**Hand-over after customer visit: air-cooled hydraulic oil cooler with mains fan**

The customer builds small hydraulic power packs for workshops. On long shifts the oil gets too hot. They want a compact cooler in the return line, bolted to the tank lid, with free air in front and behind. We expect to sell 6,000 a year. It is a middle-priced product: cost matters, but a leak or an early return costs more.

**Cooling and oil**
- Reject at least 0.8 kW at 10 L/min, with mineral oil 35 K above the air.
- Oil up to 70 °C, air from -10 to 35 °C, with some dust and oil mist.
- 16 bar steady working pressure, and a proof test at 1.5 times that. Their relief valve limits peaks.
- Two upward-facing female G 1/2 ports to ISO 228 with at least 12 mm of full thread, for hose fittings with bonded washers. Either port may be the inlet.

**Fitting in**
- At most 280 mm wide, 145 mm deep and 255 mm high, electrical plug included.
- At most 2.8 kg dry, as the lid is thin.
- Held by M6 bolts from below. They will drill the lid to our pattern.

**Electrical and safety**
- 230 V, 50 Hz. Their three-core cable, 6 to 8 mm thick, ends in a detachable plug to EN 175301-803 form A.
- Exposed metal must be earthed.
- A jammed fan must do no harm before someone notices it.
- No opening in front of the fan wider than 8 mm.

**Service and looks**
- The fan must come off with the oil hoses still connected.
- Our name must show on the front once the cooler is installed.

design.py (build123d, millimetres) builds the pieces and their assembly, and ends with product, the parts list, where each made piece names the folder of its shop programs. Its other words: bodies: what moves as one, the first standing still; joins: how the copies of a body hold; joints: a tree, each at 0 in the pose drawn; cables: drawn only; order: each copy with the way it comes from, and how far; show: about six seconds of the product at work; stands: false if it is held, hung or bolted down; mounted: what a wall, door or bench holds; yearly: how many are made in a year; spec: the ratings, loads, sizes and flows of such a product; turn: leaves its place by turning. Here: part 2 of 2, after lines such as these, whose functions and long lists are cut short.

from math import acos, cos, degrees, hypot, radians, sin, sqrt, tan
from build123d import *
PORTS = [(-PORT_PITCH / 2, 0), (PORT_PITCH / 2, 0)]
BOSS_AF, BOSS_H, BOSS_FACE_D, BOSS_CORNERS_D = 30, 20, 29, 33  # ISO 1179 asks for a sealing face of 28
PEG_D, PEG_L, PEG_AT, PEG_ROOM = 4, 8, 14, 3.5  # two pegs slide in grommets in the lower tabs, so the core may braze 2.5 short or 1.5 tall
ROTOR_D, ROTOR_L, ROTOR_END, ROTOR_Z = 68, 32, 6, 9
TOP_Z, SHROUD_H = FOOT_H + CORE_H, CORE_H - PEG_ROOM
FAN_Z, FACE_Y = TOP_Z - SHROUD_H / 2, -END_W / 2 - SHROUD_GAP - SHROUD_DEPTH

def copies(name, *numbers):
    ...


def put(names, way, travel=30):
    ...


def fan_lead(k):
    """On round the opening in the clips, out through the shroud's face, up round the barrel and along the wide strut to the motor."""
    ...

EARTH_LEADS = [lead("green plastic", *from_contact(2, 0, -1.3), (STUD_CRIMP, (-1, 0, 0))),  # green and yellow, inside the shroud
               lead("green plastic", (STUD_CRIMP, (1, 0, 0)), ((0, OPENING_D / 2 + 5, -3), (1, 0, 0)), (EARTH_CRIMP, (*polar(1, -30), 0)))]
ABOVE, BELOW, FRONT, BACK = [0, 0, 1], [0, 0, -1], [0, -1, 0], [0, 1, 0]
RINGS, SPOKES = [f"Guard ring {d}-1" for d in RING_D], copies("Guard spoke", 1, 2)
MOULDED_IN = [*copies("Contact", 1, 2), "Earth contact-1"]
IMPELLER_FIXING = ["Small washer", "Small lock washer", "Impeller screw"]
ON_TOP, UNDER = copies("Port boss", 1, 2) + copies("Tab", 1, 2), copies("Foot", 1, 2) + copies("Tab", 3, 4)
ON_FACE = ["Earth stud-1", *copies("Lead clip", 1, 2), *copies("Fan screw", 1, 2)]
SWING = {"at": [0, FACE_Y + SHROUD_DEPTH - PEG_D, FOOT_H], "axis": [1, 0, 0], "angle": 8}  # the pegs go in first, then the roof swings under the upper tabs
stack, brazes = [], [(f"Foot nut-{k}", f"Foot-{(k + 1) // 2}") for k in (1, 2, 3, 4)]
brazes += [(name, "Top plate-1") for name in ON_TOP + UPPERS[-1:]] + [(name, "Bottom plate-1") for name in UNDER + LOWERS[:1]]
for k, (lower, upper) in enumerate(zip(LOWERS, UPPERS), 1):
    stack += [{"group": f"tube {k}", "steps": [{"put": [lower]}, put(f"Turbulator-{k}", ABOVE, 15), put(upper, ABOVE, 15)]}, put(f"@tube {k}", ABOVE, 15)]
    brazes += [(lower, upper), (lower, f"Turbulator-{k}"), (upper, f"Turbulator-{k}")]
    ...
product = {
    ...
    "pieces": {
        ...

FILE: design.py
        "Tab screw": {"bought": "ISO7045 M4x10"},
        "Earth screw": {"bought": "ISO7045 M4x8", "finish": "blackened steel"},  # black zinc
        "Motor screw": {"bought": "ISO7045 M3x8"},
        "Impeller screw": {"bought": "ISO7045 M3x8"},
        "Plug screw": {"bought": "ISO7045 M3x30", "finish": "brass"},

        "Base screw": {"bought": "TAPPING 2.9x9.5"},
        "Thread insert": {"bought": "INSERT M3x4"},
    },
    "bodies": {"frame": ["Shroud-1"], "rotor": ["Motor rotor-1", "Impeller-1", *[copy for name in IMPELLER_FIXING for copy in copies(name, 1, 2, 3)]]},
    "joins": [
        *[[a, b, "braze"] for a, b in brazes],  # furnace-brazed in one heat by the cladding
        *[[ring, spoke, "weld"] for ring in RINGS for spoke in SPOKES],  # resistance-welded where they cross; each ring is butt-welded shut
        *[[name, "Shroud-1", "weld"] for name in ON_FACE + copies("Weld nut", 1, 2) + copies("Peg", 1, 2)],  # projection-welded
        *[[f"Peg grommet-{k}", f"Tab-{k + 2}", "snap"] for k in (1, 2)],
        *[[name, "Shroud-1", "snap"] for name in copies("Lead bush", 1, 2)],
        *[[name, "Connector base-1", "overmould"] for name in MOULDED_IN],
        ["Thread insert-1", "Connector base-1", "press"],  # knurled and melted in
        ["Lead sleeve-1", "Fan frame-1", "press"],  # soft, and wedged in by the leads
        ["Hub cover-1", "Fan frame-1", "glue"],
    ],
    "joints": [{"name": "fan", "type": "hinge", "on": "frame", "moves": "rotor", "at": [0, FACE_Y - ROTOR_Z - ROTOR_L / 2, FAN_Z], "axis": FRONT}],
    # The leads are soldered to the contacts inside the sealed base, and crimped in the ring terminals; guard and core are earthed by their screws
    "cables": [fan_lead(0), fan_lead(1), *EARTH_LEADS],  # outside the shroud the fan's two run in one sheath
    "order": [
        {"put": ["Bottom plate-1"]}, *stack, put("Top plate-1", ABOVE), put(ON_TOP, ABOVE),
        put(UNDER, BELOW), put(copies("Foot nut", 1, 2, 3, 4), BELOW),  # the core is now brazed, proof-tested and painted
        put(copies("Peg grommet", 1, 2), ABOVE),
        {"group": "fan unit", "steps": [
            {"put": ["Shroud-1"]}, put(ON_FACE, BACK, 70), put(copies("Weld nut", 1, 2), BELOW, 8), put(copies("Peg", 1, 2), ABOVE, 10),
            put("Lead bush-1", FRONT), put("Lead bush-2", ABOVE),
            {"group": "base", "steps": [  # it is moulded round its contacts
                {"put": MOULDED_IN}, put("Connector base-1", ABOVE), put("Thread insert-1", ABOVE), put("Base gasket-1", BELOW)]},
            put("@base", ABOVE), put(copies("Base screw", 1, 2), BELOW, 15),
            {"group": "fan", "steps": [
                {"put": ["Fan frame-1"]}, put("Lead sleeve-1", FRONT), put(["Motor stator-1", "Motor insulator-1", "Motor rotor-1"], BACK, 60),
                put(copies("Small lock washer", 4, 5), FRONT), put(copies("Motor screw", 1, 2), FRONT),
                put("Impeller-1", BACK, 60), *[put(copies(name, 1, 2, 3), BACK) for name in IMPELLER_FIXING], put("Hub cover-1", FRONT)]},
            put("@fan", FRONT, 70), put(copies("Spacer", 1, 2), FRONT),
            {"group": "guard", "steps": [{"put": SPOKES}, put(RINGS, BACK)]},
            put("@guard", FRONT), put(copies("Washer", 4, 5), FRONT), put(copies("Lock washer", 4, 5), FRONT), put(copies("Nut", 1, 2), FRONT),
            put(copies("Ring terminal", 1, 2), BACK), put("Washer-3", BACK), put(copies("Lock washer", 3, 6), BACK), put(["Nut-3", "Earth screw-1"], BACK)]},
        {"put": ["@fan unit"], "turn": SWING, "path": [[0, -1, PEG_L], [0, -60, 0]]},
        *[put(copies(name, 1, 2), ABOVE) for name in ("Washer", "Lock washer", "Tab screw")],
        put("Plug gasket-1", ABOVE),
        put(["Plug housing-1", "Plug insert-1", *copies("Plug terminal", 1, 2, 3), "Gland seal-1", "Gland screw-1"], ABOVE),
        put("Plug screw-1", ABOVE, 40),
    ],
    "show": [{"move": {"fan": 120}, "seconds": 1}, {"move": {"fan": 1800}, "seconds": 5, "steady": True}],
    "stands": False,
    "mounted": copies("Foot", 1, 2) + copies("Foot nut", 1, 2, 3, 4),
    "spec": {
        "volts": 230, "watts": 38, "rpm": 2600, "celsius": [-20, 80], "size": [253, 129, 228], "grams": 2460,
        "mates": [["Port boss-1", "G1/2"], ["Port boss-2", "G1/2"], ["Foot nut-1", "M6"]],
        "flows": [{"of": "oil", "bar": 20, "in": [*PORTS[0], TOP_Z + BOSS_H - 2], "out": [*PORTS[1], TOP_Z + BOSS_H - 2], "open": {"fan": 0}, "bore": 12}],
        "loads": [{"in": name, "bar": 20} for name in ("Upper plate-1", "Lower plate-1", "Port boss-1")],
    },
}
